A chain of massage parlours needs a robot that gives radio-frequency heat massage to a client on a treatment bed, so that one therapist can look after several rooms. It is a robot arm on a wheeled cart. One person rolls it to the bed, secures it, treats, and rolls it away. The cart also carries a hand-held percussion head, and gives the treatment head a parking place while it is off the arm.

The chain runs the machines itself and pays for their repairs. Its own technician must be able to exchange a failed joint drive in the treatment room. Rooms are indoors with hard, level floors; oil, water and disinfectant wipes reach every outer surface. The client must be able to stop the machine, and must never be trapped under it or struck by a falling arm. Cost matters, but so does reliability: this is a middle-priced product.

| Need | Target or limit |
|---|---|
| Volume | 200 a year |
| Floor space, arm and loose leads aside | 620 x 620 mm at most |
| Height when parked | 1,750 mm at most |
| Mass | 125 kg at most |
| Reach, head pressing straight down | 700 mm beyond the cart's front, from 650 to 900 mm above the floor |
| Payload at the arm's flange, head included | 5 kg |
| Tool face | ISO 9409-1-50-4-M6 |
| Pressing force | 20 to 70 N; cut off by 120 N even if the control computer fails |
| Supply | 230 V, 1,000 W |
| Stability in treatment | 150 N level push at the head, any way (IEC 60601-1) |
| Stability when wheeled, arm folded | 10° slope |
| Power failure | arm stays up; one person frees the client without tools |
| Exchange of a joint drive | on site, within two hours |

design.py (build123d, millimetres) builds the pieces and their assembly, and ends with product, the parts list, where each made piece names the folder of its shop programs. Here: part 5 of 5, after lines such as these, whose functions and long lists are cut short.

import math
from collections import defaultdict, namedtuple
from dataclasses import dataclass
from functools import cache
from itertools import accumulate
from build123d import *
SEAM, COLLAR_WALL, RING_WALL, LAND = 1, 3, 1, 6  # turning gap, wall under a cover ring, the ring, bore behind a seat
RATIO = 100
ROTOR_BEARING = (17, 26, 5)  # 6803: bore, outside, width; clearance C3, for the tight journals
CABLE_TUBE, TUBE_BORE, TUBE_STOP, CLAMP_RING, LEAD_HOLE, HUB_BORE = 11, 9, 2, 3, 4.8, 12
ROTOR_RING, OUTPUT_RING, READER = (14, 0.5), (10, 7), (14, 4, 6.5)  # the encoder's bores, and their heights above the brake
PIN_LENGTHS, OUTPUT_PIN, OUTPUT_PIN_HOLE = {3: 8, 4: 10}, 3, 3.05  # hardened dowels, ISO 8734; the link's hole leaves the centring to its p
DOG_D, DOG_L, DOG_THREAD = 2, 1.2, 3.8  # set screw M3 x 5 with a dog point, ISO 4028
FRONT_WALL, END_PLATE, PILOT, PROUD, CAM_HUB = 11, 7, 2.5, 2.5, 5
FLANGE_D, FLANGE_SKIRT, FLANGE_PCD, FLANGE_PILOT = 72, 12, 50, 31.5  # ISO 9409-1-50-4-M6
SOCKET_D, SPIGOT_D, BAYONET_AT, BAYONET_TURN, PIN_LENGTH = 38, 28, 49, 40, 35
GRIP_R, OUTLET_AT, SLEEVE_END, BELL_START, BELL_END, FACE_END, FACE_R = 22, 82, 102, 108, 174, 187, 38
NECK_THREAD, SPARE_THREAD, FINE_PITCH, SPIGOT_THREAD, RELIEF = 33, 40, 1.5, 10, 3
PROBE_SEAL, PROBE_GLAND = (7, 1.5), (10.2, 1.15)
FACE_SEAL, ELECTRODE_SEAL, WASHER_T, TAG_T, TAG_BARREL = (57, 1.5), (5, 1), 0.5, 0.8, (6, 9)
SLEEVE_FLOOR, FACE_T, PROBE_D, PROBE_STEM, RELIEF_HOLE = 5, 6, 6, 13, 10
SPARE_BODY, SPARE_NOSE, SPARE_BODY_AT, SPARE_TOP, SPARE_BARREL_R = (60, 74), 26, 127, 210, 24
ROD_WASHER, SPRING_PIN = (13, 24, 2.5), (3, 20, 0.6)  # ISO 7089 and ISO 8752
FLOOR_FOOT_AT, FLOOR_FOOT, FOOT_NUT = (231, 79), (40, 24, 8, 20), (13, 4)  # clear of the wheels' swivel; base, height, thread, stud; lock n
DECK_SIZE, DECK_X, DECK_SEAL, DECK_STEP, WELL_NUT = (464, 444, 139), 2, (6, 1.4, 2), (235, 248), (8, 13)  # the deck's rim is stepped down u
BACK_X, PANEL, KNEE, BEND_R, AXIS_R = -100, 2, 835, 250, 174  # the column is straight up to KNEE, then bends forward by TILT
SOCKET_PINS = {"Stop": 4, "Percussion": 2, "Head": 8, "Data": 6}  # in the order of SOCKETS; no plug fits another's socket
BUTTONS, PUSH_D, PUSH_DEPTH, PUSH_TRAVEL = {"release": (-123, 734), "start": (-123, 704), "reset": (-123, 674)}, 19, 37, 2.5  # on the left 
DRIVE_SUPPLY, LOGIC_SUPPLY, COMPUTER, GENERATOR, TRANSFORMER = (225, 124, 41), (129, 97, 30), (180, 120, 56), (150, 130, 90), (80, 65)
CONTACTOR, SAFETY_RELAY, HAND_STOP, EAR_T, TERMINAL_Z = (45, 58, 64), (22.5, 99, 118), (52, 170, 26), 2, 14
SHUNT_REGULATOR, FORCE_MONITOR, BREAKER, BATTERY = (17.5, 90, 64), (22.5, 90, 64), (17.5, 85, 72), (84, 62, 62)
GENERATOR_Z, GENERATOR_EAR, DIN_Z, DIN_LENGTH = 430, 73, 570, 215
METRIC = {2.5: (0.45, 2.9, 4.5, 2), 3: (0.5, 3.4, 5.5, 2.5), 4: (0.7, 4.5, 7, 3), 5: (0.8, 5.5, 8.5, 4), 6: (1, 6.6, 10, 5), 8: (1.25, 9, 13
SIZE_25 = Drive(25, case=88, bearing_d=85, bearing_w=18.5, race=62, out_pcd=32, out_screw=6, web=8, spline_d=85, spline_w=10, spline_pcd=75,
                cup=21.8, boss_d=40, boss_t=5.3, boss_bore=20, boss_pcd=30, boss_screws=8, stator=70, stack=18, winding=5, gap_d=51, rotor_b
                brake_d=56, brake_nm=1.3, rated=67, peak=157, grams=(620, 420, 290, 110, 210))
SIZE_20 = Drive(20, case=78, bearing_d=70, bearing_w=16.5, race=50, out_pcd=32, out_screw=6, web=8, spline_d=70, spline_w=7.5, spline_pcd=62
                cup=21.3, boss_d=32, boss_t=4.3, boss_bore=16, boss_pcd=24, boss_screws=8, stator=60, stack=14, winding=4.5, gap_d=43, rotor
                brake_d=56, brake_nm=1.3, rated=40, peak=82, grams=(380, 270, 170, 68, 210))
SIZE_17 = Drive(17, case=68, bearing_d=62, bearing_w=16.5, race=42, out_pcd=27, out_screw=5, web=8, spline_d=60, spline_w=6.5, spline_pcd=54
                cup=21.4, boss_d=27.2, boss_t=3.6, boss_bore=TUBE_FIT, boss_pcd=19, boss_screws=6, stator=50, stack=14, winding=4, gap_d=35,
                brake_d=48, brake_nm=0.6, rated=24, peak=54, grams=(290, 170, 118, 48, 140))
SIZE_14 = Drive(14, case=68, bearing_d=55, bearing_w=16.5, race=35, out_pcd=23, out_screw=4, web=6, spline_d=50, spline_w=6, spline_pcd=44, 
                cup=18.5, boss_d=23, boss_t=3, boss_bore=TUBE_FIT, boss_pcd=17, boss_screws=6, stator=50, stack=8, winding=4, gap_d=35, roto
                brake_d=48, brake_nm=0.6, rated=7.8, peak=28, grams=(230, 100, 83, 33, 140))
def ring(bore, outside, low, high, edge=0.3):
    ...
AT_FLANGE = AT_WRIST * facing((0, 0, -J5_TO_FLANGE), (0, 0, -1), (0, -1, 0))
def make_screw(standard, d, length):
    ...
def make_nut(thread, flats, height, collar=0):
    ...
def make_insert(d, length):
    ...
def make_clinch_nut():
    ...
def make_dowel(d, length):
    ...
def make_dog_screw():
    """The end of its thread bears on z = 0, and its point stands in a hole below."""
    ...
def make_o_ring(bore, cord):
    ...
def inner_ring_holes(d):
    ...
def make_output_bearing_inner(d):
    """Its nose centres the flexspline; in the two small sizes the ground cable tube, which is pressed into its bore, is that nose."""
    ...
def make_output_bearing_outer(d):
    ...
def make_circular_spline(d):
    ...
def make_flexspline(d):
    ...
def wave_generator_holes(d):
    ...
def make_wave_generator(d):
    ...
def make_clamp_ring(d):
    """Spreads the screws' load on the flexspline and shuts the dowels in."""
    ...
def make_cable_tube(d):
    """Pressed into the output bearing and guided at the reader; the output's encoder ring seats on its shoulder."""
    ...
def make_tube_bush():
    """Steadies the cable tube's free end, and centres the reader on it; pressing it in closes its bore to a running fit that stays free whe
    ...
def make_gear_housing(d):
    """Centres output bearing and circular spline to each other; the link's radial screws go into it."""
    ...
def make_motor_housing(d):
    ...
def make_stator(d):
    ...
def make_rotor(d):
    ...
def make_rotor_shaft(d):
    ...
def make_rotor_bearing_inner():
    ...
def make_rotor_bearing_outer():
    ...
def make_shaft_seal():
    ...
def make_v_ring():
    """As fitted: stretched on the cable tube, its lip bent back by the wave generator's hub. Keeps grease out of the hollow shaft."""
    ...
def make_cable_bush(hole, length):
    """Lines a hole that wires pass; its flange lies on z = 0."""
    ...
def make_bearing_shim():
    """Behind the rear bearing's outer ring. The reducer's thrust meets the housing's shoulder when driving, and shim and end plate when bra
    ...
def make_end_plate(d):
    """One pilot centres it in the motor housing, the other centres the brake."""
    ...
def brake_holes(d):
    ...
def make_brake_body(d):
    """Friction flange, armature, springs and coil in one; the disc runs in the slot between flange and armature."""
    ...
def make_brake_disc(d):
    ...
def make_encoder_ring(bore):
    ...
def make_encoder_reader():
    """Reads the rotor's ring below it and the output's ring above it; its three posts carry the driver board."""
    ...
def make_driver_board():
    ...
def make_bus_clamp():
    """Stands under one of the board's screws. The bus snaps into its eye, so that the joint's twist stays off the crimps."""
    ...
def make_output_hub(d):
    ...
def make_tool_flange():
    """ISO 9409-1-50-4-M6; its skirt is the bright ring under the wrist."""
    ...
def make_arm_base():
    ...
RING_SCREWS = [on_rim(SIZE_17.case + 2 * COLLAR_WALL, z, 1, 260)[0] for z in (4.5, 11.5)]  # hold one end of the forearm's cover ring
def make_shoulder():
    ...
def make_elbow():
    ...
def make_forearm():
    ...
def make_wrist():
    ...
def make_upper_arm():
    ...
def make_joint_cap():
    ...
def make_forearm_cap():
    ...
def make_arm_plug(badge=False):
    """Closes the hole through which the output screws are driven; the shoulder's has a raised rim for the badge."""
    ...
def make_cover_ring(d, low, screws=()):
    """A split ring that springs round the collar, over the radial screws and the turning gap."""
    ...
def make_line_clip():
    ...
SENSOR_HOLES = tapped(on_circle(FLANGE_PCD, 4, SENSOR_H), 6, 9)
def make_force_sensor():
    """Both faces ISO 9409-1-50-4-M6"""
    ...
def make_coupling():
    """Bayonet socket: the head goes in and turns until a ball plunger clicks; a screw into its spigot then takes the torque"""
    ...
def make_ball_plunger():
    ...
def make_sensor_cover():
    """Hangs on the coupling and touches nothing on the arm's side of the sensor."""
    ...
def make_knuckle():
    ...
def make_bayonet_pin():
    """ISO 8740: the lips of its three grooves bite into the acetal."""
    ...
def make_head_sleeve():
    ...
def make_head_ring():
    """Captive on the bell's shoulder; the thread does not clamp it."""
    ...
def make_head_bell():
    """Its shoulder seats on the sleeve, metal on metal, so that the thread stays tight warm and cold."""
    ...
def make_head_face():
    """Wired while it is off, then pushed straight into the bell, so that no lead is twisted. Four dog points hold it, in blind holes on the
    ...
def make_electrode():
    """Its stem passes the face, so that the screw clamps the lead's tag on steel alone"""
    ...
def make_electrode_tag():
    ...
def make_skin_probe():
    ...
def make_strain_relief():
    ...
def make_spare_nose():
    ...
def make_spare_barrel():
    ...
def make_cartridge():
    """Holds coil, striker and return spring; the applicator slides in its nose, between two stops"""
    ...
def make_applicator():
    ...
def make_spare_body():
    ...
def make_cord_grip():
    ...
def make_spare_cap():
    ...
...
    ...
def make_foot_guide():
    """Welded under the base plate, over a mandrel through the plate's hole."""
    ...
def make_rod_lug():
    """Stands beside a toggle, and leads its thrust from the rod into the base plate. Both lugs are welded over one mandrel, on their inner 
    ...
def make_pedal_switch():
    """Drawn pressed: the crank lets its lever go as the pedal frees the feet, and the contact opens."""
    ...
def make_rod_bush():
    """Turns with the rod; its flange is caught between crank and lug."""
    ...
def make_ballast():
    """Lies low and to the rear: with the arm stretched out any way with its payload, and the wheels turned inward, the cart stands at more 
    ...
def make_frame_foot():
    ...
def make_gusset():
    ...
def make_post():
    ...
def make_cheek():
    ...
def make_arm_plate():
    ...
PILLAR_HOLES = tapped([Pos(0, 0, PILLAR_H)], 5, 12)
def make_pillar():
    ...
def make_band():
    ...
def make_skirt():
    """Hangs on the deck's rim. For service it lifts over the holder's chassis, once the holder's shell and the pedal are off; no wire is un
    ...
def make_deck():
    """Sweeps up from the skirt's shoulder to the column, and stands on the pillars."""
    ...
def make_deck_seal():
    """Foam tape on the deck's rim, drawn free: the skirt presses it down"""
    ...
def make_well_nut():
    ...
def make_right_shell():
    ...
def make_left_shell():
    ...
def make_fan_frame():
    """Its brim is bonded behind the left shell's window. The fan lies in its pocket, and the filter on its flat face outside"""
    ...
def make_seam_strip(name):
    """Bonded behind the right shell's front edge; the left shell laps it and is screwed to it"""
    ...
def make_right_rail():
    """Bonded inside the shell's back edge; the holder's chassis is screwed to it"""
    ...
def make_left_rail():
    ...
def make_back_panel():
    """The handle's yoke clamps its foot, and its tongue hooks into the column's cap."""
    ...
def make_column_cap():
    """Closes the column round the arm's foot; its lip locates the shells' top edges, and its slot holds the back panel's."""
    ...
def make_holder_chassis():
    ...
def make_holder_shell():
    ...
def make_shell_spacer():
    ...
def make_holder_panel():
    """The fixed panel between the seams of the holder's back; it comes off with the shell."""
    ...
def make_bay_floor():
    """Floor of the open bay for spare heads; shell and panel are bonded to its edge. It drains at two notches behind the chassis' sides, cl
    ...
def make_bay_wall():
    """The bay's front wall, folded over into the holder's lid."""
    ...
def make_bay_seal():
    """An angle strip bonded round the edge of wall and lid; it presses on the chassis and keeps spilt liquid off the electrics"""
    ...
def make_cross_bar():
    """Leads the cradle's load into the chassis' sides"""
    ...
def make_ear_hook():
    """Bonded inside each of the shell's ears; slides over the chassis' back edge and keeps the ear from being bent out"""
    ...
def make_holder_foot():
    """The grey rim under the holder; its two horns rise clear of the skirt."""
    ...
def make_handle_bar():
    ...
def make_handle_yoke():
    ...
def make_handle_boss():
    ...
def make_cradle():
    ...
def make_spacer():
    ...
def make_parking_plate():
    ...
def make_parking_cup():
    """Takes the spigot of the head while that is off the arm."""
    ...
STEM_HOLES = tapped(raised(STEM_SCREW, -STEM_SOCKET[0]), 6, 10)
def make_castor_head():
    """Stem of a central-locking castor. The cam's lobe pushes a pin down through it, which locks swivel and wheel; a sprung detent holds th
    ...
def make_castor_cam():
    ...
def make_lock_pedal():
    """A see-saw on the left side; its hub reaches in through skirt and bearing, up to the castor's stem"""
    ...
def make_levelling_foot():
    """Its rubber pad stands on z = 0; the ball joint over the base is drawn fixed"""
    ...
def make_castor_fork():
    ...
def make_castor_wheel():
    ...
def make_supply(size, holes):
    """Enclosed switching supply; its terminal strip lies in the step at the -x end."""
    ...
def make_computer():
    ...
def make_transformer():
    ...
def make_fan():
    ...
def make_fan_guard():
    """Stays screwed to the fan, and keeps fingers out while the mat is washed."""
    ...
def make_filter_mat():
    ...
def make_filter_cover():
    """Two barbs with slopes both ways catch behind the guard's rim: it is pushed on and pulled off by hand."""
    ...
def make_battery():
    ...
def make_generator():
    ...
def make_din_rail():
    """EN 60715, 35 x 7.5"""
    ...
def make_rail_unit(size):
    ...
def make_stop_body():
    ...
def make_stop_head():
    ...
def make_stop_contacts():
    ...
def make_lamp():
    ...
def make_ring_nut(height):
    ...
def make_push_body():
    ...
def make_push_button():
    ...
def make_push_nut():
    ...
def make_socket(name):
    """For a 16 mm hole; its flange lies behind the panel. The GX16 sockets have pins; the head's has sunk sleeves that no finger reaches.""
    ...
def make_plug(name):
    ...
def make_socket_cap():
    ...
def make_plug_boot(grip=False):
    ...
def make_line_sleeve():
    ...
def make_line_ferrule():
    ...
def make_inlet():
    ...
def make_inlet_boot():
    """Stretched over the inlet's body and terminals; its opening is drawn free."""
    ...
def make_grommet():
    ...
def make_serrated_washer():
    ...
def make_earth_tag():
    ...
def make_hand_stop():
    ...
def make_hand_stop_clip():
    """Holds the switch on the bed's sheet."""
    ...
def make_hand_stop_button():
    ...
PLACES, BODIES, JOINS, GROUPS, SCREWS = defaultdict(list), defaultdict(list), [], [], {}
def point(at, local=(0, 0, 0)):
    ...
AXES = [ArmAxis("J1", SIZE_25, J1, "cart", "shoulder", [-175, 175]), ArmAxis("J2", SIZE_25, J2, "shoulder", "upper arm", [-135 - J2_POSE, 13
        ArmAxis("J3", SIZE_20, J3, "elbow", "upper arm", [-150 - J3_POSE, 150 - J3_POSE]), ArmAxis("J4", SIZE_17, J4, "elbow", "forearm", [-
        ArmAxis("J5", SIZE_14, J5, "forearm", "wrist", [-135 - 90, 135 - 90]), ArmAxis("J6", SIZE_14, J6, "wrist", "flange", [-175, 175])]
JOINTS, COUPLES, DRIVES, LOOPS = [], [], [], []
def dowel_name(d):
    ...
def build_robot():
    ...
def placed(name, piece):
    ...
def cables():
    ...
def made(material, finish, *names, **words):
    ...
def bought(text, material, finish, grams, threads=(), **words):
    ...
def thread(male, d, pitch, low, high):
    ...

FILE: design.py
def threads_of(holes):
    return [{"male": False, "d": hole.tap, "pitch": METRIC[hole.tap][0], "from": point(hole.at), "to": point(hole.at, (0, 0, -hole.thread))} for hole in holes]


def spigot_thread(d, shoulder):
    return thread(True, d, FINE_PITCH, shoulder - SPIGOT_THREAD, shoulder - RELIEF)


def mouth_thread(d, mouth):
    return thread(False, d, FINE_PITCH, mouth - SPIGOT_THREAD - 2, mouth - 1)

PILLAR_STUD = thread(True, 6, METRIC[6][0], -9.5, -2)
ALLOY, CASTING, SHEET, STEEL, POM = "aluminium 6061-T6", "aluminium A356", "aluminium 5052-H32", "mild steel S235", "acetal (POM)"
TOUGH_STEEL = "alloy steel 42CrMo4"
WHITE, WHITE_PLASTIC, PALE, GREY, HEAD_GREY = "#f4f2f2 paint", "#f4f2f2 plastic", "#c4c2c0 paint", "#77746f paint", "#8e8886 paint"


def drive_pieces(d):
    size, motor, brake = d.size, f"{d.stator:g}x{d.stack:g}", f"{d.brake_d:g}"
    bearing_g, gear_g, stator_g, rotor_g, brake_g = d.grams
    bearing = f"crossed roller output bearing {d.bearing_d:g} x {d.bearing_w:g}, sealed, for size {size}"
    gear = f"strain wave reducer, cup set size {size} with hollow wave generator and dowel holes, {RATIO} to 1, {d.rated:g} N m"
    torque = f"frameless torque motor {d.stator:g} x {d.stack:g}, 48 V winding with thermistor, {d.motor_nm:g} N m"
    holding = f"slim spring-applied brake {brake} x {d.brake_h}, 24 V, {d.brake_nm:g} N m"
    return {**made(ALLOY, "aluminium", f"Gear housing {size}", f"Motor housing {size}", f"End plate {d.stator:g}", *[f"Output hub {size}"] * (d != SIZE_20)),
            **made("steel C45", "steel", f"Rotor shaft {size}"), **made("structural steel S355", "blackened steel", f"Clamp ring {size}"),
            **made("stainless steel 304", "stainless steel", f"Cable tube {size}"),
            f"Output bearing inner ring {size}": bought(bearing, "bearing steel", "steel", 0.6 * bearing_g, threads_of(inner_ring_holes(d))),
            f"Output bearing outer ring {size}": bought(bearing, "bearing steel", "steel", 0.4 * bearing_g),
            f"Circular spline {size}": bought(gear, "ductile iron", "steel", 0.4 * gear_g), f"Flexspline {size}": bought(gear, "alloy steel", "steel", 0.15 * gear_g),
            f"Wave generator {size}": bought(gear, "alloy steel", "steel", 0.45 * gear_g, threads_of(wave_generator_holes(d))),
            f"Stator {motor}": bought(torque, "electrical steel", "copper", stator_g), f"Rotor {motor}": bought(torque, "steel", "nickel", rotor_g),
            f"Brake {brake}": bought(holding, "steel", "zinc steel", 0.9 * brake_g, threads_of(brake_holes(d))), f"Brake disc {brake}": bought(holding, "steel", "blackened steel", 0.1 * brake_g)}


def pieces():
    castor, stop = "central-locking swivel castor 75 x 25, 60 kg, stem 28, cam for an 11 mm hexagon, brake on wheel and swivel", "emergency stop button for a 22 mm hole, twist release, 2 NC"
    encoder, lamp = "dual absolute magnetic ring encoder, 19 bit, 5 V", "signal lamp 22 mm, LED, 24 V AC/DC, blue, screw terminals"
    push, hand_stop = "panel push button 19 mm, momentary, flush, 5 A", "client's hand-held stop switch, latching, twist release, 2 NC, 24 V"
    air_filter = "filter set for an 80 mm fan: guard, washable mat and snap-on cover"
    cartridge, socket_thread, plug_thread = "solenoid percussion cartridge 40 x 210, 24 V 30 W", [thread(True, 16, 1, 0, 11.5)], [thread(False, 16, 1, 3.5, 10.5)]
    return {
        **{name: entry for d in (SIZE_25, SIZE_20, SIZE_17, SIZE_14) for name, entry in drive_pieces(d).items()},
        **made(CASTING, WHITE, "Arm base", "Shoulder", "Upper arm", "Elbow", "Forearm", "Wrist"),
        **made("PC-ABS", WHITE_PLASTIC, "Joint cap"), **made("PA12", WHITE, "Forearm cap", "Sensor cover", "Spare cap"),
        **made("PA12", WHITE, "Cover ring 88", "Cover ring 68", "Wrist ring", flexible=True),
        **made("PA12", WHITE_PLASTIC, "Line clip", "Right rail", "Left rail", "Ear hook", "Lower strip", "Upper strip", "Bus clamp", "Fan frame"),
        **made(STEEL, PALE, "Handle bar", "Handle yoke"), **made("ABS V0", "#a8a4a2 plastic", "Handle boss", "Holder foot"),
        **made("FR4", "green", "Driver board"),
        **made(ALLOY, "aluminium", "Tool flange", "Coupling", "Spacer", "Cross bar"),
        **made(ALLOY, HEAD_GREY, "Head sleeve", threads=[mouth_thread(NECK_THREAD, SLEEVE_END)]),
        **made(ALLOY, HEAD_GREY, "Head bell", threads=[spigot_thread(NECK_THREAD, SLEEVE_END)]),
        **made(POM, WHITE_PLASTIC, "Badge plug", "Arm plug", "Knuckle", "Head ring", "Head face", "Parking cup", "Tube bush"), **made(POM, "#8a8686 plastic", "Cradle"),
        **made("stainless steel 316", "stainless steel", "Electrode"),
        **made(POM, "#1c2a8c plastic", "Spare nose", threads=[mouth_thread(SPARE_THREAD, SPARE_NOSE)]),
        **made(ALLOY, "black paint", "Spare barrel", threads=[spigot_thread(SPARE_THREAD, SPARE_NOSE)]),
        **made("aluminium 6063-T6", "#38363c paint", "Spare body"),
        **made(STEEL, "black paint", "Base plate", threads=threads_of([hole for hole in BASE_HOLES if hole.tap])),
        **made(ALLOY, "aluminium", "Pillar", threads=[PILLAR_STUD, *threads_of(PILLAR_HOLES)]),
        **made(STEEL, "black paint", "Ballast", "Frame foot", "Gusset", "Post", "Cheek", "Arm plate", "Stem socket"),
        **made(STEEL, "zinc steel", "Lock rod", "Lock crank", "Lock link", "Pedal block"), **made(TOUGH_STEEL, "zinc steel", "Pedal rod"),
        **made(STEEL, "black paint", "Foot guide", "Rod lug"), **made(STEEL, "zinc steel", "Toggle crank", "Toggle link"), **made("PA12", WHITE_PLASTIC, "Rod bush"),
        **made(STEEL, "zinc steel", "Foot plunger", threads=threads_of(PLUNGER_THREAD)),
        **made("ABS V0", WHITE_PLASTIC, "Skirt", "Deck", "Right shell", "Left shell", "Column cap", "Holder shell", "Holder panel", "Bay floor"), **made("ABS V0", "black plastic", "Band"),
        **made(SHEET, "#b0aaa6 paint", "Back panel"), **made(SHEET, GREY, "Holder chassis"), **made(SHEET, PALE, "Parking plate"), **made(SHEET, WHITE, "Bay wall"),
        **{name: {"bought": f"{standard} M{d:g}x{length}" + ", thread lock" * (standard != "ISO7380")} for name, (standard, d, length) in SCREWS.items()},  # the thread lock is a coat that they come with
        **{f"Rotor bearing {side} ring": {"bought": "BEARING 6803", "clearance": "C3"} for side in ("inner", "outer")},
        **{name: {"bought": text} for name, text in {"E-clip": "DIN6799 5", "Nut M3": "ISO4032 M3",
                                                     "Insert M3": "INSERT M3x4", "Insert M4": "INSERT M4x8", "Dowel 6x12": "ISO2338 6x12", "Dowel 6x16": "ISO2338 6x16",
                                                     "Nut M4": "ISO4032 M4", "Nut M6": "ISO4032 M6", "Clinch nut M4": "CLINCH M4", "Washer M3": "ISO7089 M3", "Washer M12": "ISO7089 M12",
                                                     "Thin nut M8": "ISO4035 M8", "Face seal": "ORING 57x1.5", "Electrode seal": "ORING 5x1", "Probe seal": "ORING 7x1.5"}.items()},
        **{dowel_name(d): bought(f"hardened dowel pin {d} m6 x {length}, steel, ISO 8734", "hardened steel", "steel", d * d * length / 162) for d, length in PIN_LENGTHS.items()},
        "Dog screw M3x5": bought("set screw with dog point M3 x 5, ISO 4028, thread lock", "alloy steel", "blackened steel", 0.2, [thread(True, 3, METRIC[3][0], 0, DOG_THREAD)]),
        "Spring pin": bought("slotted spring pin ISO 8752 3 x 20, heavy duty, 6.32 kN", "spring steel", "blackened steel", 0.7, flexible=True),
        "Link pin": bought("clevis pin 6 x 16 with a groove for an E-clip", "mild steel", "zinc steel", 4.6),
        "Well nut": bought("rubber well nut M4 for an 8 mm hole", "rubber", "black rubber", 1.5, [thread(False, 4, METRIC[4][0], -WELL_NUT[1], -7)]),
        "Deck seal": bought("self-adhesive foam tape 6 x 2, closed-cell EPDM", "EPDM foam", "#c4c2c0 rubber", 2),
        "Bay seal": bought("angle sealing strip 7.3 x 3.2, closed-cell EPDM", "EPDM foam", "#c4c2c0 rubber", 4),
        "Tube liner": bought(f"insulating cable bush for a {TUBE_BORE} mm hole, rounded mouth", "PA6", "white plastic", 0.1),
        "Electrode tag": bought("crimp ring terminal M3, 0.5-1.5 mm2, bent 90 degrees", "copper", "tin", 0.6),
        "Line sleeve": bought("marker sleeve 32 long for 6 mm cable", "rubber", "#f4f2f2 rubber", 0.8),
        "Line ferrule": bought("ferrite sleeve 10 x 12 for 6 mm cable", "ferrite", "nickel", 2.9),
        "Bayonet pin": bought(f"grooved pin 5 x {PIN_LENGTH}, ISO 8740", "stainless steel", "stainless steel", 5.3),
        "Serrated washer": bought("serrated lock washer 5.3 x 10, DIN 6798 A", "spring steel", "zinc steel", 0.3),
        "Lead bush": bought(f"insulating cable bush for a {LEAD_HOLE} mm hole", "PA6", "white plastic", 0.1),
        **{f"Bus bush {d.web}": bought(f"insulating cable bush for a {HUB_BORE} mm hole, {d.web} long", "PA6", "white plastic", 0.2) for d in (SIZE_17, SIZE_14)},
        "Shell spacer": bought("self-adhesive spacer washer 4.3 x 10 x 1.4", "PA6", "white plastic", 0.1),
        "Shaft seal": bought("radial shaft seal 17 x 23 x 3, NBR", "rubber NBR", "black rubber", 1),
        "V-ring": bought("V-ring V-10A for shafts of 9.5 to 11.5, NBR", "rubber NBR", "black rubber", 0.5),
        "Bearing shim": bought("bearing shim 22 x 25.8, graded 0.40 to 0.60 in steps of 0.02", "spring steel", "steel", 0.6),
        "Encoder reader": bought(encoder, "FR4", "black plastic", 7), "Rotor encoder ring": bought(encoder, "steel", "blackened steel", 11),
        "Output encoder ring": bought(encoder, "steel", "blackened steel", 13),
        "Force sensor": bought("six-axis force sensor 72 x 28, 500 N, 30 N m, 24 V, CAN, with a second set of bridges on three 4-20 mA outputs", "aluminium", "aluminium", 260, threads_of(SENSOR_HOLES)),
        "Ball plunger": bought("sprung ball plunger M5, 12 N", "mild steel", "blackened steel", 1.5, [thread(True, 5, 0.8, 0, 12)]),
        "Skin probe": bought("skin temperature probe, NTC 10k, 12 mm cap on an M6 stem", "stainless steel", "stainless steel", 5, [thread(True, PROBE_D, 1, -PROBE_STEM, 0)]),
        "Strain relief": bought("strain relief sleeve for a 10 mm hole and 6 mm cable", "rubber", "#c4c2c0 rubber", 1),
        "Cord grip": bought("cord grip sleeve 8 x 10 for 5 mm cable", "rubber", "#c4c2c0 rubber", 0.4),
        "Percussion cartridge": bought(cartridge, "steel", "steel", 555), "Applicator": bought(cartridge, "stainless steel", "stainless steel", 65),
        "Castor head": bought(castor, "zinc steel", "zinc steel", 290, threads_of(STEM_HOLES)), "Castor fork": bought(castor, "zinc steel", "zinc steel", 190),
        "Castor wheel": bought(castor, "rubber", "grey", 101), "Castor cam": bought(castor, "steel", "blackened steel", 23),
        "Lock pedal": bought("double pedal for central-locking castors, 11 mm hexagon, hub 20", "aluminium", "#77746f paint", 210),
        "Pedal bush": bought("wrapped plain bush 20 x 23 x 20, ISO 3547, steel with a PTFE lining", "steel", "tin", 15),
        "Pedal switch": bought("sealed snap-action switch 28 x 16 x 10.3, hinge lever with 5 mm of travel, 1 NO, 24 V, moulded lead", "PBT", "black plastic", 9),
        "Levelling foot": bought("ball-jointed levelling foot with rubber pad, M8 x 20, base 40, 200 kg", "zinc steel", "black plastic", 29,
                                 [thread(True, FLOOR_FOOT[2], METRIC[FLOOR_FOOT[2]][0], FLOOR_FOOT[1], FLOOR_FOOT[1] + FLOOR_FOOT[3])]),
        "Drive supply": bought("enclosed power supply 48 V 600 W", "aluminium", "aluminium", 980, threads_of(DRIVE_SUPPLY_HOLES)),
        "Logic supply": bought("enclosed power supply 24 V 108 W", "aluminium", "aluminium", 340, threads_of(LOGIC_SUPPLY_HOLES)),
        "Transformer": bought("toroidal isolating transformer 230 V 1000 VA with thermal fuse and inrush limiter", "electrical steel", "black plastic", 7800),
        "Computer": bought("fanless control computer with two CAN ports, Ethernet, Wi-Fi and digital inputs and outputs, 24 V 45 W", "aluminium", "#38363c paint", 1700),
        "Fan": bought("fan 80 x 25, 24 V 2 W, lead with plug", "PBT", "black plastic", 85), "Fan guard": bought(air_filter, "PA6", WHITE_PLASTIC, 14),
        "Filter mat": bought(air_filter, "PU foam", "#c4c2c0 rubber", 0.7), "Filter cover": bought(air_filter, "PA6", WHITE_PLASTIC, 9),
        "Release battery": bought("buffer battery 24 V 0.8 Ah, sealed lead, with charger, 1 A quick fuse and output diode", "ABS", "grey plastic", 850),
        "Therapy generator": bought("therapy generator, 470 kHz 200 W and 24 V pulse outputs, 230 V", "aluminium", "aluminium", 2600),
        "DIN rail": bought(f"DIN rail 35 x 7.5, {DIN_LENGTH} long", "zinc steel", "zinc steel", 65),
        "Safety relay": bought("two-channel safety relay with watchdog input, monitored reset and a guided break contact, 24 V, for DIN rail", "PA6", "yellow plastic", 190),
        "Force monitor": bought("safety limit monitor, three 4-20 mA inputs, two relay contacts, 24 V 3 W, for DIN rail", "PA6", "yellow plastic", 120),
        "Bus breaker": bought("circuit breaker 10 A, 60 V DC, for DIN rail", "PA6", "grey plastic", 115),
        "Contactor": bought("contactor, 24 V coil, 20 A at 48 V DC, for DIN rail", "PA6", "grey plastic", 230),
        "Shunt regulator": bought("shunt regulator for a 48 V bus, clamps at 54 V, 300 W peak, 10 W mean, for DIN rail", "PA6", "grey plastic", 110),
        "Stop body": bought(stop, "pa6", "chrome", 14, [thread(True, 22, 1.5, -13, -0.5)]), "Stop head": bought(stop, "pa6", "red plastic", 9),
        "Stop nut": bought(stop, "pa6", "grey plastic", 4, [thread(False, 22, 1.5, -6, 0)]), "Stop contacts": bought(stop, "pa6", "grey plastic", 28),
        "Status lamp": bought(lamp, "pc", "#8c9cff plastic", 18, [thread(True, 22, 1.5, -27.3, 0)]), "Lamp nut": bought(lamp, "pa6", "black plastic", 2, [thread(False, 22, 1.5, -5, 0)]),
        "Push body": bought(push, "stainless steel 304", "stainless steel", 21.6, [thread(True, PUSH_D, 1, -16, 0)]), "Push button": bought(push, "stainless steel 304", "stainless steel", 3.6),
        "Push nut": bought(push, "nickel brass", "nickel", 4.2, [thread(False, PUSH_D, 1, -PANEL - 3, -PANEL)]),
        **{f"{name} socket": bought(f"GX16 panel socket, {SOCKET_PINS[name]} pins, 5 A", "zinc alloy", "nickel", 12, socket_thread) for name in ("Stop", "Percussion", "Data")},
        **{f"{name} plug": bought(f"GX16 cable plug, {SOCKET_PINS[name]} contacts, 5 A", "zinc alloy", "nickel", 24, plug_thread) for name in ("Stop", "Percussion")},
        "Head socket": bought("insulated touch-proof panel socket for patient leads, 16 mm, 8 contacts, 500 V 3 A", "PBT", "grey plastic", 6, socket_thread),
        "Head plug": bought("insulated cable plug for patient leads, 16 mm, 8 pins, 500 V 3 A", "PBT", "grey plastic", 12, plug_thread),
        "Socket nut": bought("panel nut M16 x 1", "zinc alloy", "nickel", 1, [thread(False, 16, 1, 0, 2)]), "Socket cap": bought("GX16 dust cap", "zinc alloy", "nickel", 6, plug_thread),
        "Plug boot": bought("bend relief boot for a GX16 plug", "rubber", "black rubber", 5), "Grip boot": bought("bend relief boot with grip for a 16 mm plug", "rubber", "black rubber", 10),
        "Mains inlet": bought("IEC C14 inlet with switch and fuse, 250 V 10 A", "pa6", "black plastic", 32), "Inlet boot": bought("insulating boot 30 x 50 x 30", "rubber", "black rubber", 9),
        "Grommet": bought("push-in rubber grommet for a 30 mm hole in 2 mm sheet", "rubber", "black rubber", 4),
        "Earth tag": bought("ring terminal M5, 1.5 mm2, for the earth wire", "copper", "tin", 1),
        "Hand stop": bought(hand_stop, "ABS", "black plastic", 140), "Hand stop button": bought(hand_stop, "ABS", "red plastic", 4),
        "Hand stop clip": bought(hand_stop, "ABS", WHITE_PLASTIC, 0.8),
    }


def tolerances():
    """The bores that centre each reducer and its rotor; the first of each piece is its datum."""
    def bores(face, *seats):
        spots = [[diameter / 2, 0, z] for diameter, z in seats]
        return {"general": "ISO 2768-fH", "datums": [[seats[0][0] / 2 - 0.5, 0, face], spots[0]],
                "features": [{"at": at, "size": "H6", **({"position": 0.02} if k else {})} for k, at in enumerate(spots)]}

    return {name: entry for d in (SIZE_25, SIZE_20, SIZE_17, SIZE_14) for name, entry in (
        (f"Gear housing {d.size}", bores(d.seat, (d.spline_d, d.seat + 1), (d.bearing_d, d.ring_back - 1))),
        (f"Motor housing {d.size}", bores(d.wall, (d.spline_d, d.wall - 1), (ROTOR_BEARING[1], d.stop - 2))))}


# seconds, then J1 to J6: reach over the bed, set the head down upright, stroke along the back and return, lift, and turn the head aside for cleaning
TREATMENT = [(1.4, -27, -66, 30, 20, 16, 0), (0.5, -21, -76, 26, 20, 0, 0), (1, 38, -85, 49, -61, 5, -45), (0.6, 45, -76, 34, -84, -36, -88), (0.6, 22, -92, 66, -48, 11, -45),
             (0.9, -26, -87, 44, 21, 9, 0), (0.5, -27, -66, 30, 20, 16, 0), (1.4, 0, 0, 0, 0, 0, 88)]

if __name__ == "__main__":
    order = build_robot()
    assembly = Compound(children=[
        *placed("Base plate", make_base_plate()),  # Base plate
        *placed("Stem socket", make_stem_socket()),  # Stem socket
        *placed("Ballast", make_ballast()),  # Ballast
        *placed("Castor head", make_castor_head()),  # Castor head
        *placed("Castor fork", make_castor_fork()),  # Castor fork
        *placed("Castor wheel", make_castor_wheel()),  # Castor wheel
        *placed("Castor cam", make_castor_cam()),  # Castor cam
        *placed("Lock rod", make_lock_rod()),  # Lock rod
        *placed("Pedal rod", make_pedal_rod()),  # Pedal rod
        *placed("Pedal block", make_pedal_block()),  # Pedal block
        *placed("Pedal bush", make_pedal_bush()),  # Pedal bush
        *placed("Pedal switch", make_pedal_switch()),  # Pedal switch
        *placed("Lock crank", make_lock_crank()),  # Lock crank
        *placed("Lock link", make_lock_link()),  # Lock link
        *placed("Link pin", make_link_pin()),  # Link pin
        *placed("E-clip", make_e_clip()),  # E-clip
        *placed("Washer M12", ring(*ROD_WASHER[:2], 0, ROD_WASHER[2], 0)),  # Washer M12
        *placed("Spring pin", make_spring_pin()),  # Spring pin
        *placed("Lock pedal", make_lock_pedal()),  # Lock pedal
        *placed("Rod lug", make_rod_lug()),  # Rod lug
        *placed("Rod bush", make_rod_bush()),  # Rod bush
        *placed("Toggle crank", make_toggle_crank()),  # Toggle crank
        *placed("Toggle link", make_toggle_link()),  # Toggle link
        *placed("Foot guide", make_foot_guide()),  # Foot guide
        *placed("Foot plunger", make_foot_plunger()),  # Foot plunger
        *placed("Levelling foot", make_levelling_foot()),  # Levelling foot
        *placed("Thin nut M8", make_nut(FLOOR_FOOT[2], *FOOT_NUT)),  # Thin nut M8
        *placed("Band", make_band()),  # Band
        *placed("Drive supply", make_supply(DRIVE_SUPPLY, DRIVE_SUPPLY_HOLES)),  # Drive supply
        *placed("Logic supply", make_supply(LOGIC_SUPPLY, LOGIC_SUPPLY_HOLES)),  # Logic supply
        *placed("Computer", make_computer()),  # Computer
        *placed("Fan", make_fan()),  # Fan
        *placed("Fan frame", make_fan_frame()),  # Fan frame
        *placed("Fan guard", make_fan_guard()),  # Fan guard
        *placed("Filter mat", make_filter_mat()),  # Filter mat
        *placed("Filter cover", make_filter_cover()),  # Filter cover
        *placed("Release battery", make_battery()),  # Release battery
        *placed("Transformer", make_transformer()),  # Transformer
        *placed("Frame foot", make_frame_foot()),  # Frame foot
        *placed("Post", make_post()),  # Post
        *placed("Gusset", make_gusset()),  # Gusset
        *placed("Cheek", make_cheek()),  # Cheek
        *placed("Arm plate", make_arm_plate()),  # Arm plate
        *placed("Pillar", make_pillar()),  # Pillar
        *placed("Deck", make_deck()),  # Deck
        *placed("Deck seal", make_deck_seal()),  # Deck seal
        *placed("Well nut", make_well_nut()),  # Well nut
        *placed("Skirt", make_skirt()),  # Skirt
        *placed("Column cap", make_column_cap()),  # Column cap
        *placed("Insert M3", make_insert(3, 4)),  # Insert M3
        *placed("Dowel 6x16", make_dowel(6, 16)),  # Dowel 6x16
        *placed("Arm base", make_arm_base()),  # Arm base
        *placed("Strain relief", make_strain_relief()),  # Strain relief
        *placed("Output bearing outer ring 25", make_output_bearing_outer(SIZE_25)),  # Output bearing outer ring 25
        *placed("Output bearing inner ring 25", make_output_bearing_inner(SIZE_25)),  # Output bearing inner ring 25
        *placed("Dowel 4x10", make_dowel(4, PIN_LENGTHS[4])),  # Dowel 4x10
        *placed("Dowel 3x8", make_dowel(3, PIN_LENGTHS[3])),  # Dowel 3x8
        *placed("Flexspline 25", make_flexspline(SIZE_25)),  # Flexspline 25
        *placed("Clamp ring 25", make_clamp_ring(SIZE_25)),  # Clamp ring 25
        *placed("Cable tube 25", make_cable_tube(SIZE_25)),  # Cable tube 25
        *placed("V-ring", make_v_ring()),  # V-ring
        *placed("Gear housing 25", make_gear_housing(SIZE_25)),  # Gear housing 25
        *placed("Circular spline 25", make_circular_spline(SIZE_25)),  # Circular spline 25
        *placed("Motor housing 25", make_motor_housing(SIZE_25)),  # Motor housing 25
        *placed("Shaft seal", make_shaft_seal()),  # Shaft seal
        *placed("Stator 70x18", make_stator(SIZE_25)),  # Stator 70x18
        *placed("Rotor shaft 25", make_rotor_shaft(SIZE_25)),  # Rotor shaft 25
        *placed("Rotor 70x18", make_rotor(SIZE_25)),  # Rotor 70x18
        *placed("Rotor bearing inner ring", make_rotor_bearing_inner()),  # Rotor bearing inner ring
        *placed("Rotor bearing outer ring", make_rotor_bearing_outer()),  # Rotor bearing outer ring
        *placed("Bearing shim", make_bearing_shim()),  # Bearing shim
        *placed("End plate 70", make_end_plate(SIZE_25)),  # End plate 70
        *placed("Lead bush", make_cable_bush(LEAD_HOLE, END_PLATE)),  # Lead bush
        *placed("Wave generator 25", make_wave_generator(SIZE_25)),  # Wave generator 25
        *placed("Dog screw M3x5", make_dog_screw()),  # Dog screw M3x5
        *placed("Brake 56", make_brake_body(SIZE_25)),  # Brake 56
        *placed("Brake disc 56", make_brake_disc(SIZE_25)),  # Brake disc 56
        *placed("Rotor encoder ring", make_encoder_ring(ROTOR_RING[0])),  # Rotor encoder ring
        *placed("Encoder reader", make_encoder_reader()),  # Encoder reader
        *placed("Tube bush", make_tube_bush()),  # Tube bush
        *placed("Tube liner", make_cable_bush(TUBE_BORE, 6)),  # Tube liner
        *placed("Output encoder ring", make_encoder_ring(OUTPUT_RING[0])),  # Output encoder ring
        *placed("Driver board", make_driver_board()),  # Driver board
        *placed("Bus clamp", make_bus_clamp()),  # Bus clamp
        *placed("Output hub 25", make_output_hub(SIZE_25)),  # Output hub 25
        *placed("Bus bush 8", make_cable_bush(HUB_BORE, SIZE_17.web)),  # Bus bush 8
        *placed("Shoulder", make_shoulder()),  # Shoulder
        *placed("Cover ring 88", make_cover_ring(SIZE_25, -SIZE_25.hub)),  # Cover ring 88
        *placed("Upper arm", make_upper_arm()),  # Upper arm
        *placed("Elbow", make_elbow()),  # Elbow
        *placed("Output bearing outer ring 20", make_output_bearing_outer(SIZE_20)),  # Output bearing outer ring 20
        *placed("Output bearing inner ring 20", make_output_bearing_inner(SIZE_20)),  # Output bearing inner ring 20
        *placed("Flexspline 20", make_flexspline(SIZE_20)),  # Flexspline 20
        *placed("Clamp ring 20", make_clamp_ring(SIZE_20)),  # Clamp ring 20
        *placed("Cable tube 20", make_cable_tube(SIZE_20)),  # Cable tube 20
        *placed("Gear housing 20", make_gear_housing(SIZE_20)),  # Gear housing 20
        *placed("Circular spline 20", make_circular_spline(SIZE_20)),  # Circular spline 20
        *placed("Motor housing 20", make_motor_housing(SIZE_20)),  # Motor housing 20
        *placed("Stator 60x14", make_stator(SIZE_20)),  # Stator 60x14
        *placed("Rotor shaft 20", make_rotor_shaft(SIZE_20)),  # Rotor shaft 20
        *placed("Rotor 60x14", make_rotor(SIZE_20)),  # Rotor 60x14
        *placed("End plate 60", make_end_plate(SIZE_20)),  # End plate 60
        *placed("Wave generator 20", make_wave_generator(SIZE_20)),  # Wave generator 20
        *placed("Output bearing outer ring 17", make_output_bearing_outer(SIZE_17)),  # Output bearing outer ring 17
        *placed("Output bearing inner ring 17", make_output_bearing_inner(SIZE_17)),  # Output bearing inner ring 17
        *placed("Flexspline 17", make_flexspline(SIZE_17)),  # Flexspline 17
        *placed("Clamp ring 17", make_clamp_ring(SIZE_17)),  # Clamp ring 17
        *placed("Cable tube 17", make_cable_tube(SIZE_17)),  # Cable tube 17
        *placed("Gear housing 17", make_gear_housing(SIZE_17)),  # Gear housing 17
        *placed("Circular spline 17", make_circular_spline(SIZE_17)),  # Circular spline 17
        *placed("Motor housing 17", make_motor_housing(SIZE_17)),  # Motor housing 17
        *placed("Stator 50x14", make_stator(SIZE_17)),  # Stator 50x14
        *placed("Rotor shaft 17", make_rotor_shaft(SIZE_17)),  # Rotor shaft 17
        *placed("Rotor 50x14", make_rotor(SIZE_17)),  # Rotor 50x14
        *placed("End plate 50", make_end_plate(SIZE_17)),  # End plate 50
        *placed("Wave generator 17", make_wave_generator(SIZE_17)),  # Wave generator 17
        *placed("Brake 48", make_brake_body(SIZE_17)),  # Brake 48
        *placed("Brake disc 48", make_brake_disc(SIZE_17)),  # Brake disc 48
        *placed("Badge plug", make_arm_plug(badge=True)),  # Badge plug
        *placed("Arm plug", make_arm_plug()),  # Arm plug
        *placed("Line clip", make_line_clip()),  # Line clip
        *placed("Output hub 17", make_output_hub(SIZE_17)),  # Output hub 17
        *placed("Forearm", make_forearm()),  # Forearm
        *placed("Cover ring 68", make_cover_ring(SIZE_17, -SIZE_17.hub, RING_SCREWS)),  # Cover ring 68
        *placed("Output bearing outer ring 14", make_output_bearing_outer(SIZE_14)),  # Output bearing outer ring 14
        *placed("Output bearing inner ring 14", make_output_bearing_inner(SIZE_14)),  # Output bearing inner ring 14
        *placed("Flexspline 14", make_flexspline(SIZE_14)),  # Flexspline 14
        *placed("Clamp ring 14", make_clamp_ring(SIZE_14)),  # Clamp ring 14
        *placed("Cable tube 14", make_cable_tube(SIZE_14)),  # Cable tube 14
        *placed("Gear housing 14", make_gear_housing(SIZE_14)),  # Gear housing 14
        *placed("Circular spline 14", make_circular_spline(SIZE_14)),  # Circular spline 14
        *placed("Motor housing 14", make_motor_housing(SIZE_14)),  # Motor housing 14
        *placed("Stator 50x8", make_stator(SIZE_14)),  # Stator 50x8
        *placed("Rotor shaft 14", make_rotor_shaft(SIZE_14)),  # Rotor shaft 14
        *placed("Rotor 50x8", make_rotor(SIZE_14)),  # Rotor 50x8
        *placed("Wave generator 14", make_wave_generator(SIZE_14)),  # Wave generator 14
        *placed("Output hub 14", make_output_hub(SIZE_14)),  # Output hub 14
        *placed("Bus bush 6", make_cable_bush(HUB_BORE, SIZE_14.web)),  # Bus bush 6
        *placed("Wrist", make_wrist()),  # Wrist
        *placed("Wrist ring", make_cover_ring(SIZE_14, FLANGE_SKIRT + SEAM)),  # Wrist ring
        *placed("Joint cap", make_joint_cap()),  # Joint cap
        *placed("Forearm cap", make_forearm_cap()),  # Forearm cap
        *placed("Holder chassis", make_holder_chassis()),  # Holder chassis
        *placed("Grommet", make_grommet()),  # Grommet
        *placed("Head socket", make_socket("Head")),  # Head socket
        *placed("Stop socket", make_socket("Stop")),  # Stop socket
        *placed("Percussion socket", make_socket("Percussion")),  # Percussion socket
        *placed("Data socket", make_socket("Data")),  # Data socket
        *placed("Socket nut", make_nut(16, 18, 2)),  # Socket nut
        *placed("Push body", make_push_body()),  # Push body
        *placed("Push button", make_push_button()),  # Push button
        *placed("Push nut", make_push_nut()),  # Push nut
        *placed("Mains inlet", make_inlet()),  # Mains inlet
        *placed("Inlet boot", make_inlet_boot()),  # Inlet boot
        *placed("Nut M3", make_nut(3, 5.5, 2.4)),  # Nut M3
        *placed("Clinch nut M4", make_clinch_nut()),  # Clinch nut M4
        *placed("Right shell", make_right_shell()),  # Right shell
        *placed("Right rail", make_right_rail()),  # Right rail
        *placed("Lower strip", make_seam_strip("Lower")),  # Lower strip
        *placed("Upper strip", make_seam_strip("Upper")),  # Upper strip
        *placed("Insert M4", make_insert(4, 8)),  # Insert M4
        *placed("Left shell", make_left_shell()),  # Left shell
        *placed("Left rail", make_left_rail()),  # Left rail
        *placed("Back panel", make_back_panel()),  # Back panel
        *placed("Stop body", make_stop_body()),  # Stop body
        *placed("Stop head", make_stop_head()),  # Stop head
        *placed("Stop nut", make_ring_nut(6)),  # Stop nut
        *placed("Stop contacts", make_stop_contacts()),  # Stop contacts
        *placed("Status lamp", make_lamp()),  # Status lamp
        *placed("Lamp nut", make_ring_nut(5)),  # Lamp nut
        *placed("Handle bar", make_handle_bar()),  # Handle bar
        *placed("Handle boss", make_handle_boss()),  # Handle boss
        *placed("Handle yoke", make_handle_yoke()),  # Handle yoke

        *placed("Earth tag", make_earth_tag()),  # Earth tag
        *placed("Serrated washer", make_serrated_washer()),  # Serrated washer
        *placed("Therapy generator", make_generator()),  # Therapy generator
        *placed("DIN rail", make_din_rail()),  # DIN rail
        *placed("Safety relay", make_rail_unit(SAFETY_RELAY)),  # Safety relay
        *placed("Contactor", make_rail_unit(CONTACTOR)),  # Contactor
        *placed("Bus breaker", make_rail_unit(BREAKER)),  # Bus breaker
        *placed("Shunt regulator", make_rail_unit(SHUNT_REGULATOR)),  # Shunt regulator
        *placed("Force monitor", make_rail_unit(FORCE_MONITOR)),  # Force monitor
        *placed("Bay wall", make_bay_wall()),  # Bay wall
        *placed("Bay seal", make_bay_seal()),  # Bay seal
        *placed("Cradle", make_cradle()),  # Cradle
        *placed("Cross bar", make_cross_bar()),  # Cross bar
        *placed("Spacer", make_spacer()),  # Spacer
        *placed("Parking plate", make_parking_plate()),  # Parking plate
        *placed("Parking cup", make_parking_cup()),  # Parking cup
        *placed("Holder shell", make_holder_shell()),  # Holder shell
        *placed("Holder foot", make_holder_foot()),  # Holder foot
        *placed("Bay floor", make_bay_floor()),  # Bay floor
        *placed("Holder panel", make_holder_panel()),  # Holder panel
        *placed("Ear hook", make_ear_hook()),  # Ear hook
        *placed("Nut M4", make_nut(4, 7, 3.2)),  # Nut M4
        *placed("Shell spacer", make_shell_spacer()),  # Shell spacer
        *placed("Spare body", make_spare_body()),  # Spare body
        *placed("Spare barrel", make_spare_barrel()),  # Spare barrel
        *placed("Spare nose", make_spare_nose()),  # Spare nose
        *placed("Percussion cartridge", make_cartridge()),  # Percussion cartridge
        *placed("Applicator", make_applicator()),  # Applicator
        *placed("Spare cap", make_spare_cap()),  # Spare cap
        *placed("Cord grip", make_cord_grip()),  # Cord grip
        *placed("Head plug", make_plug("Head")),  # Head plug
        *placed("Stop plug", make_plug("Stop")),  # Stop plug
        *placed("Percussion plug", make_plug("Percussion")),  # Percussion plug
        *placed("Plug boot", make_plug_boot()),  # Plug boot
        *placed("Grip boot", make_plug_boot(grip=True)),  # Grip boot
        *placed("Socket cap", make_socket_cap()),  # Socket cap
        *placed("Line sleeve", make_line_sleeve()),  # Line sleeve
        *placed("Line ferrule", make_line_ferrule()),  # Line ferrule
        *placed("Hand stop", make_hand_stop()),  # Hand stop
        *placed("Hand stop button", make_hand_stop_button()),  # Hand stop button
        *placed("Hand stop clip", make_hand_stop_clip()),  # Hand stop clip
        *placed("Tool flange", make_tool_flange()),  # Tool flange
        *placed("Force sensor", make_force_sensor()),  # Force sensor
        *placed("Dowel 6x12", make_dowel(6, 12)),  # Dowel 6x12
        *placed("Coupling", make_coupling()),  # Coupling
        *placed("Ball plunger", make_ball_plunger()),  # Ball plunger
        *placed("Sensor cover", make_sensor_cover()),  # Sensor cover
        *placed("Knuckle", make_knuckle()),  # Knuckle
        *placed("Bayonet pin", make_bayonet_pin()),  # Bayonet pin
        *placed("Head sleeve", make_head_sleeve()),  # Head sleeve
        *placed("Head ring", make_head_ring()),  # Head ring
        *placed("Head bell", make_head_bell()),  # Head bell
        *placed("Head face", make_head_face()),  # Head face
        *placed("Skin probe", make_skin_probe()),  # Skin probe
        *placed("Nut M6", make_nut(6, 10, 5.2)),  # Nut M6
        *placed("Electrode", make_electrode()),  # Electrode
        *placed("Face seal", make_o_ring(*FACE_SEAL)),  # Face seal
        *placed("Electrode seal", make_o_ring(*ELECTRODE_SEAL)),  # Electrode seal
        *placed("Probe seal", make_o_ring(*PROBE_SEAL)),  # Probe seal
        *placed("Washer M3", ring(3.2, 7, 0, WASHER_T, 0)),  # Washer M3
        *placed("Electrode tag", make_electrode_tag()),  # Electrode tag
        *placed("Button screw M2.5x5", make_screw("ISO7380", 2.5, 5)),  # Button screw M2.5x5
        *placed("Button screw M3x8", make_screw("ISO7380", 3, 8)),  # Button screw M3x8
        *placed("Button screw M4x12", make_screw("ISO7380", 4, 12)),  # Button screw M4x12
        *placed("Button screw M4x16", make_screw("ISO7380", 4, 16)),  # Button screw M4x16
        *placed("Button screw M4x25", make_screw("ISO7380", 4, 25)),  # Button screw M4x25
        *placed("Button screw M4x8", make_screw("ISO7380", 4, 8)),  # Button screw M4x8
        *placed("Button screw M5x10", make_screw("ISO7380", 5, 10)),  # Button screw M5x10
        *placed("Button screw M5x12", make_screw("ISO7380", 5, 12)),  # Button screw M5x12
        *placed("Cap screw M10x70", make_screw("ISO4762", 10, 70)),  # Cap screw M10x70
        *placed("Cap screw M2.5x16", make_screw("ISO4762", 2.5, 16)),  # Cap screw M2.5x16
        *placed("Cap screw M2.5x20", make_screw("ISO4762", 2.5, 20)),  # Cap screw M2.5x20
        *placed("Cap screw M2.5x25", make_screw("ISO4762", 2.5, 25)),  # Cap screw M2.5x25
        *placed("Cap screw M3x10", make_screw("ISO4762", 3, 10)),  # Cap screw M3x10
        *placed("Cap screw M3x12", make_screw("ISO4762", 3, 12)),  # Cap screw M3x12
        *placed("Cap screw M3x14", make_screw("ISO4762", 3, 14)),  # Cap screw M3x14
        *placed("Cap screw M3x16", make_screw("ISO4762", 3, 16)),  # Cap screw M3x16
        *placed("Cap screw M3x40", make_screw("ISO4762", 3, 40)),  # Cap screw M3x40
        *placed("Cap screw M3x45", make_screw("ISO4762", 3, 45)),  # Cap screw M3x45
        *placed("Cap screw M3x6", make_screw("ISO4762", 3, 6)),  # Cap screw M3x6
        *placed("Cap screw M4x12", make_screw("ISO4762", 4, 12)),  # Cap screw M4x12
        *placed("Cap screw M4x14", make_screw("ISO4762", 4, 14)),  # Cap screw M4x14
        *placed("Cap screw M4x16", make_screw("ISO4762", 4, 16)),  # Cap screw M4x16
        *placed("Cap screw M4x50", make_screw("ISO4762", 4, 50)),  # Cap screw M4x50
        *placed("Cap screw M5x12", make_screw("ISO4762", 5, 12)),  # Cap screw M5x12
        *placed("Cap screw M5x16", make_screw("ISO4762", 5, 16)),  # Cap screw M5x16
        *placed("Cap screw M5x35", make_screw("ISO4762", 5, 35)),  # Cap screw M5x35
        *placed("Cap screw M5x45", make_screw("ISO4762", 5, 45)),  # Cap screw M5x45
        *placed("Cap screw M6x12", make_screw("ISO4762", 6, 12)),  # Cap screw M6x12
        *placed("Cap screw M6x16", make_screw("ISO4762", 6, 16)),  # Cap screw M6x16
        *placed("Cap screw M6x20", make_screw("ISO4762", 6, 20)),  # Cap screw M6x20
        *placed("Cap screw M8x20", make_screw("ISO4762", 8, 20)),  # Cap screw M8x20
        *placed("Cap screw M8x25", make_screw("ISO4762", 8, 25)),  # Cap screw M8x25
        *placed("Cap screw M8x65", make_screw("ISO4762", 8, 65)),  # Cap screw M8x65
        *placed("Countersunk screw M3x8", make_screw("ISO10642", 3, 8)),  # Countersunk screw M3x8
        *placed("Countersunk screw M4x8", make_screw("ISO10642", 4, 8)),  # Countersunk screw M4x8
        *placed("Countersunk screw M4x40", make_screw("ISO10642", 4, 40)),  # Countersunk screw M4x40
        *placed("Countersunk screw M5x14", make_screw("ISO10642", 5, 14)),  # Countersunk screw M5x14
    ])
    product = {
        "name": "Massage therapy robot",
        "yearly": 200,
        "pieces": pieces(),
        "tolerances": tolerances(),
        "bodies": dict(BODIES),
        "joins": JOINS,
        "joints": JOINTS,  # the axes' ranges are the controller's, without stops; the hand stop's button and the inlet's rocker are drawn fixed
        "loops": LOOPS,
        "couples": COUPLES,
        "drives": DRIVES,
        "tools": [{"on": "Tool flange-1", "at": point(AT_FLANGE), "payload_kg": 5}],  # sensor and head are part of it
        "rolls": {"along": [1, 0, 0], "wheels": [[f"wheel {k}", f"Castor wheel-{k}"] for k in range(1, 5)]},  # once the pedal has lifted the floor feet
        "beside": ["Hand stop-1", "Hand stop button-1", "Hand stop clip-1"],
        # Rails. Mains: 230 V, 4.5 A from the switched inlet and its T 6.3 A fuse to the 1000 VA isolating transformer, which feeds both supplies and the therapy generator;
        #   the earth wire has its own screw into chassis and frame. 48 V, 12.5 A: from the drive supply through both contactors in series and a 10 A breaker to the bus;
        #   the shunt regulator behind them burns what the motors give back. 24 V, 4.5 A: from the logic supply to the computer (1.9 A), the safety relay
        #   (0.3 A with the contactors' coils), the force monitor with the sensor (0.2 A), the battery's charger (0.2 A) and the fan (0.1 A).
        #   0 V: a black link of 1 mm2 joins both supplies. Contactors and breaker lie in the positive only, so bus, CAN and battery always share one return.
        # Bus: loose torsion cores, red and black of 1 mm2 (each spliced to two pins of 8.5 A), a violet CAN pair and the brown release core of 0.14 mm2. It enters J1's driver board,
        #   and runs from board to board through each clamp and cable tube; its contacts go into their plugs after threading. The computer holds its sum to 8 A.
        # Each axis has its own driver board. Motor (orange, on MR30 contacts of 15 A, 30 A peak), at rated torque and for a second at peak: 5.9 and 13.7 A on J1 and J2,
        #   4.3 and 8.8 A on J3, 3.4 and 7.5 A on J4, 1.4 and 5.1 A on J5 and J6. The winding's thermistor (white) limits the time above rated torque.
        #   Brake (red): 24 V, 0.33 A, pulsed from the bus by the board's switch. Both encoders (blue): 5 V and SPI from the board.
        # Force sensor: its grey line ends at the force monitor, which feeds it 24 V and reads its second set of bridges; its CAN pair runs on to the computer.
        #   Electrodes and skin probe: the generator's output and input, by the dark line from the head socket.
        #   Both lines hang outside the arm, and have slack for a treatment, not for the axes' full ranges: the controller narrows J4 and J6 while they are fitted.
        # Percussion head: 24 V pulses from the generator, by its own socket. Status lamp and start button (blue): an output and an input of the computer.
        #   The operator teaches and sets a treatment on a tablet, by Wi-Fi or by the data socket.
        # Stop circuit (yellow): stop button and hand stop latch, and have two channels each into the safety relay. The force monitor's two contacts lie in series with them,
        #   and open above 100 N or on a broken loop, whatever the computer does. The computer's own watchdog pulse ends above 80 N, or when force sensor and motor currents disagree.
        #   That pulse runs through the pedal's switch, so the relay stays off until the floor feet are down.
        #   The relay drops both contactors and the generator's enable, tells the computer, and stays off until reset is pressed.
        # Freeing a client, with or without mains: while release is held and the safety relay is off, the battery puts 24 V, 0.7 A through its 1 A fuse on the brown core; black and the 0 V link are its return.
        #   Only the plugs of J5 and J6 link that core to their brakes, so the head swings aside while J1 to J4 keep carrying the arm; a diode on each board keeps it from the bridge.
        #   The pedal then unlocks the castors and lifts the floor feet, and the cart is drawn away by its handle.
        "cables": cables(),
        "order": order,  # the cables have no steps: each is threaded and plugged before its link or cover closes
        "show": [{"move": {joint.name: angle for joint, angle in zip(AXES, angles)}, "seconds": seconds} for seconds, *angles in TREATMENT],
        "spec": {"grams": 100000, "volts": 230, "watts": 1000},
    }
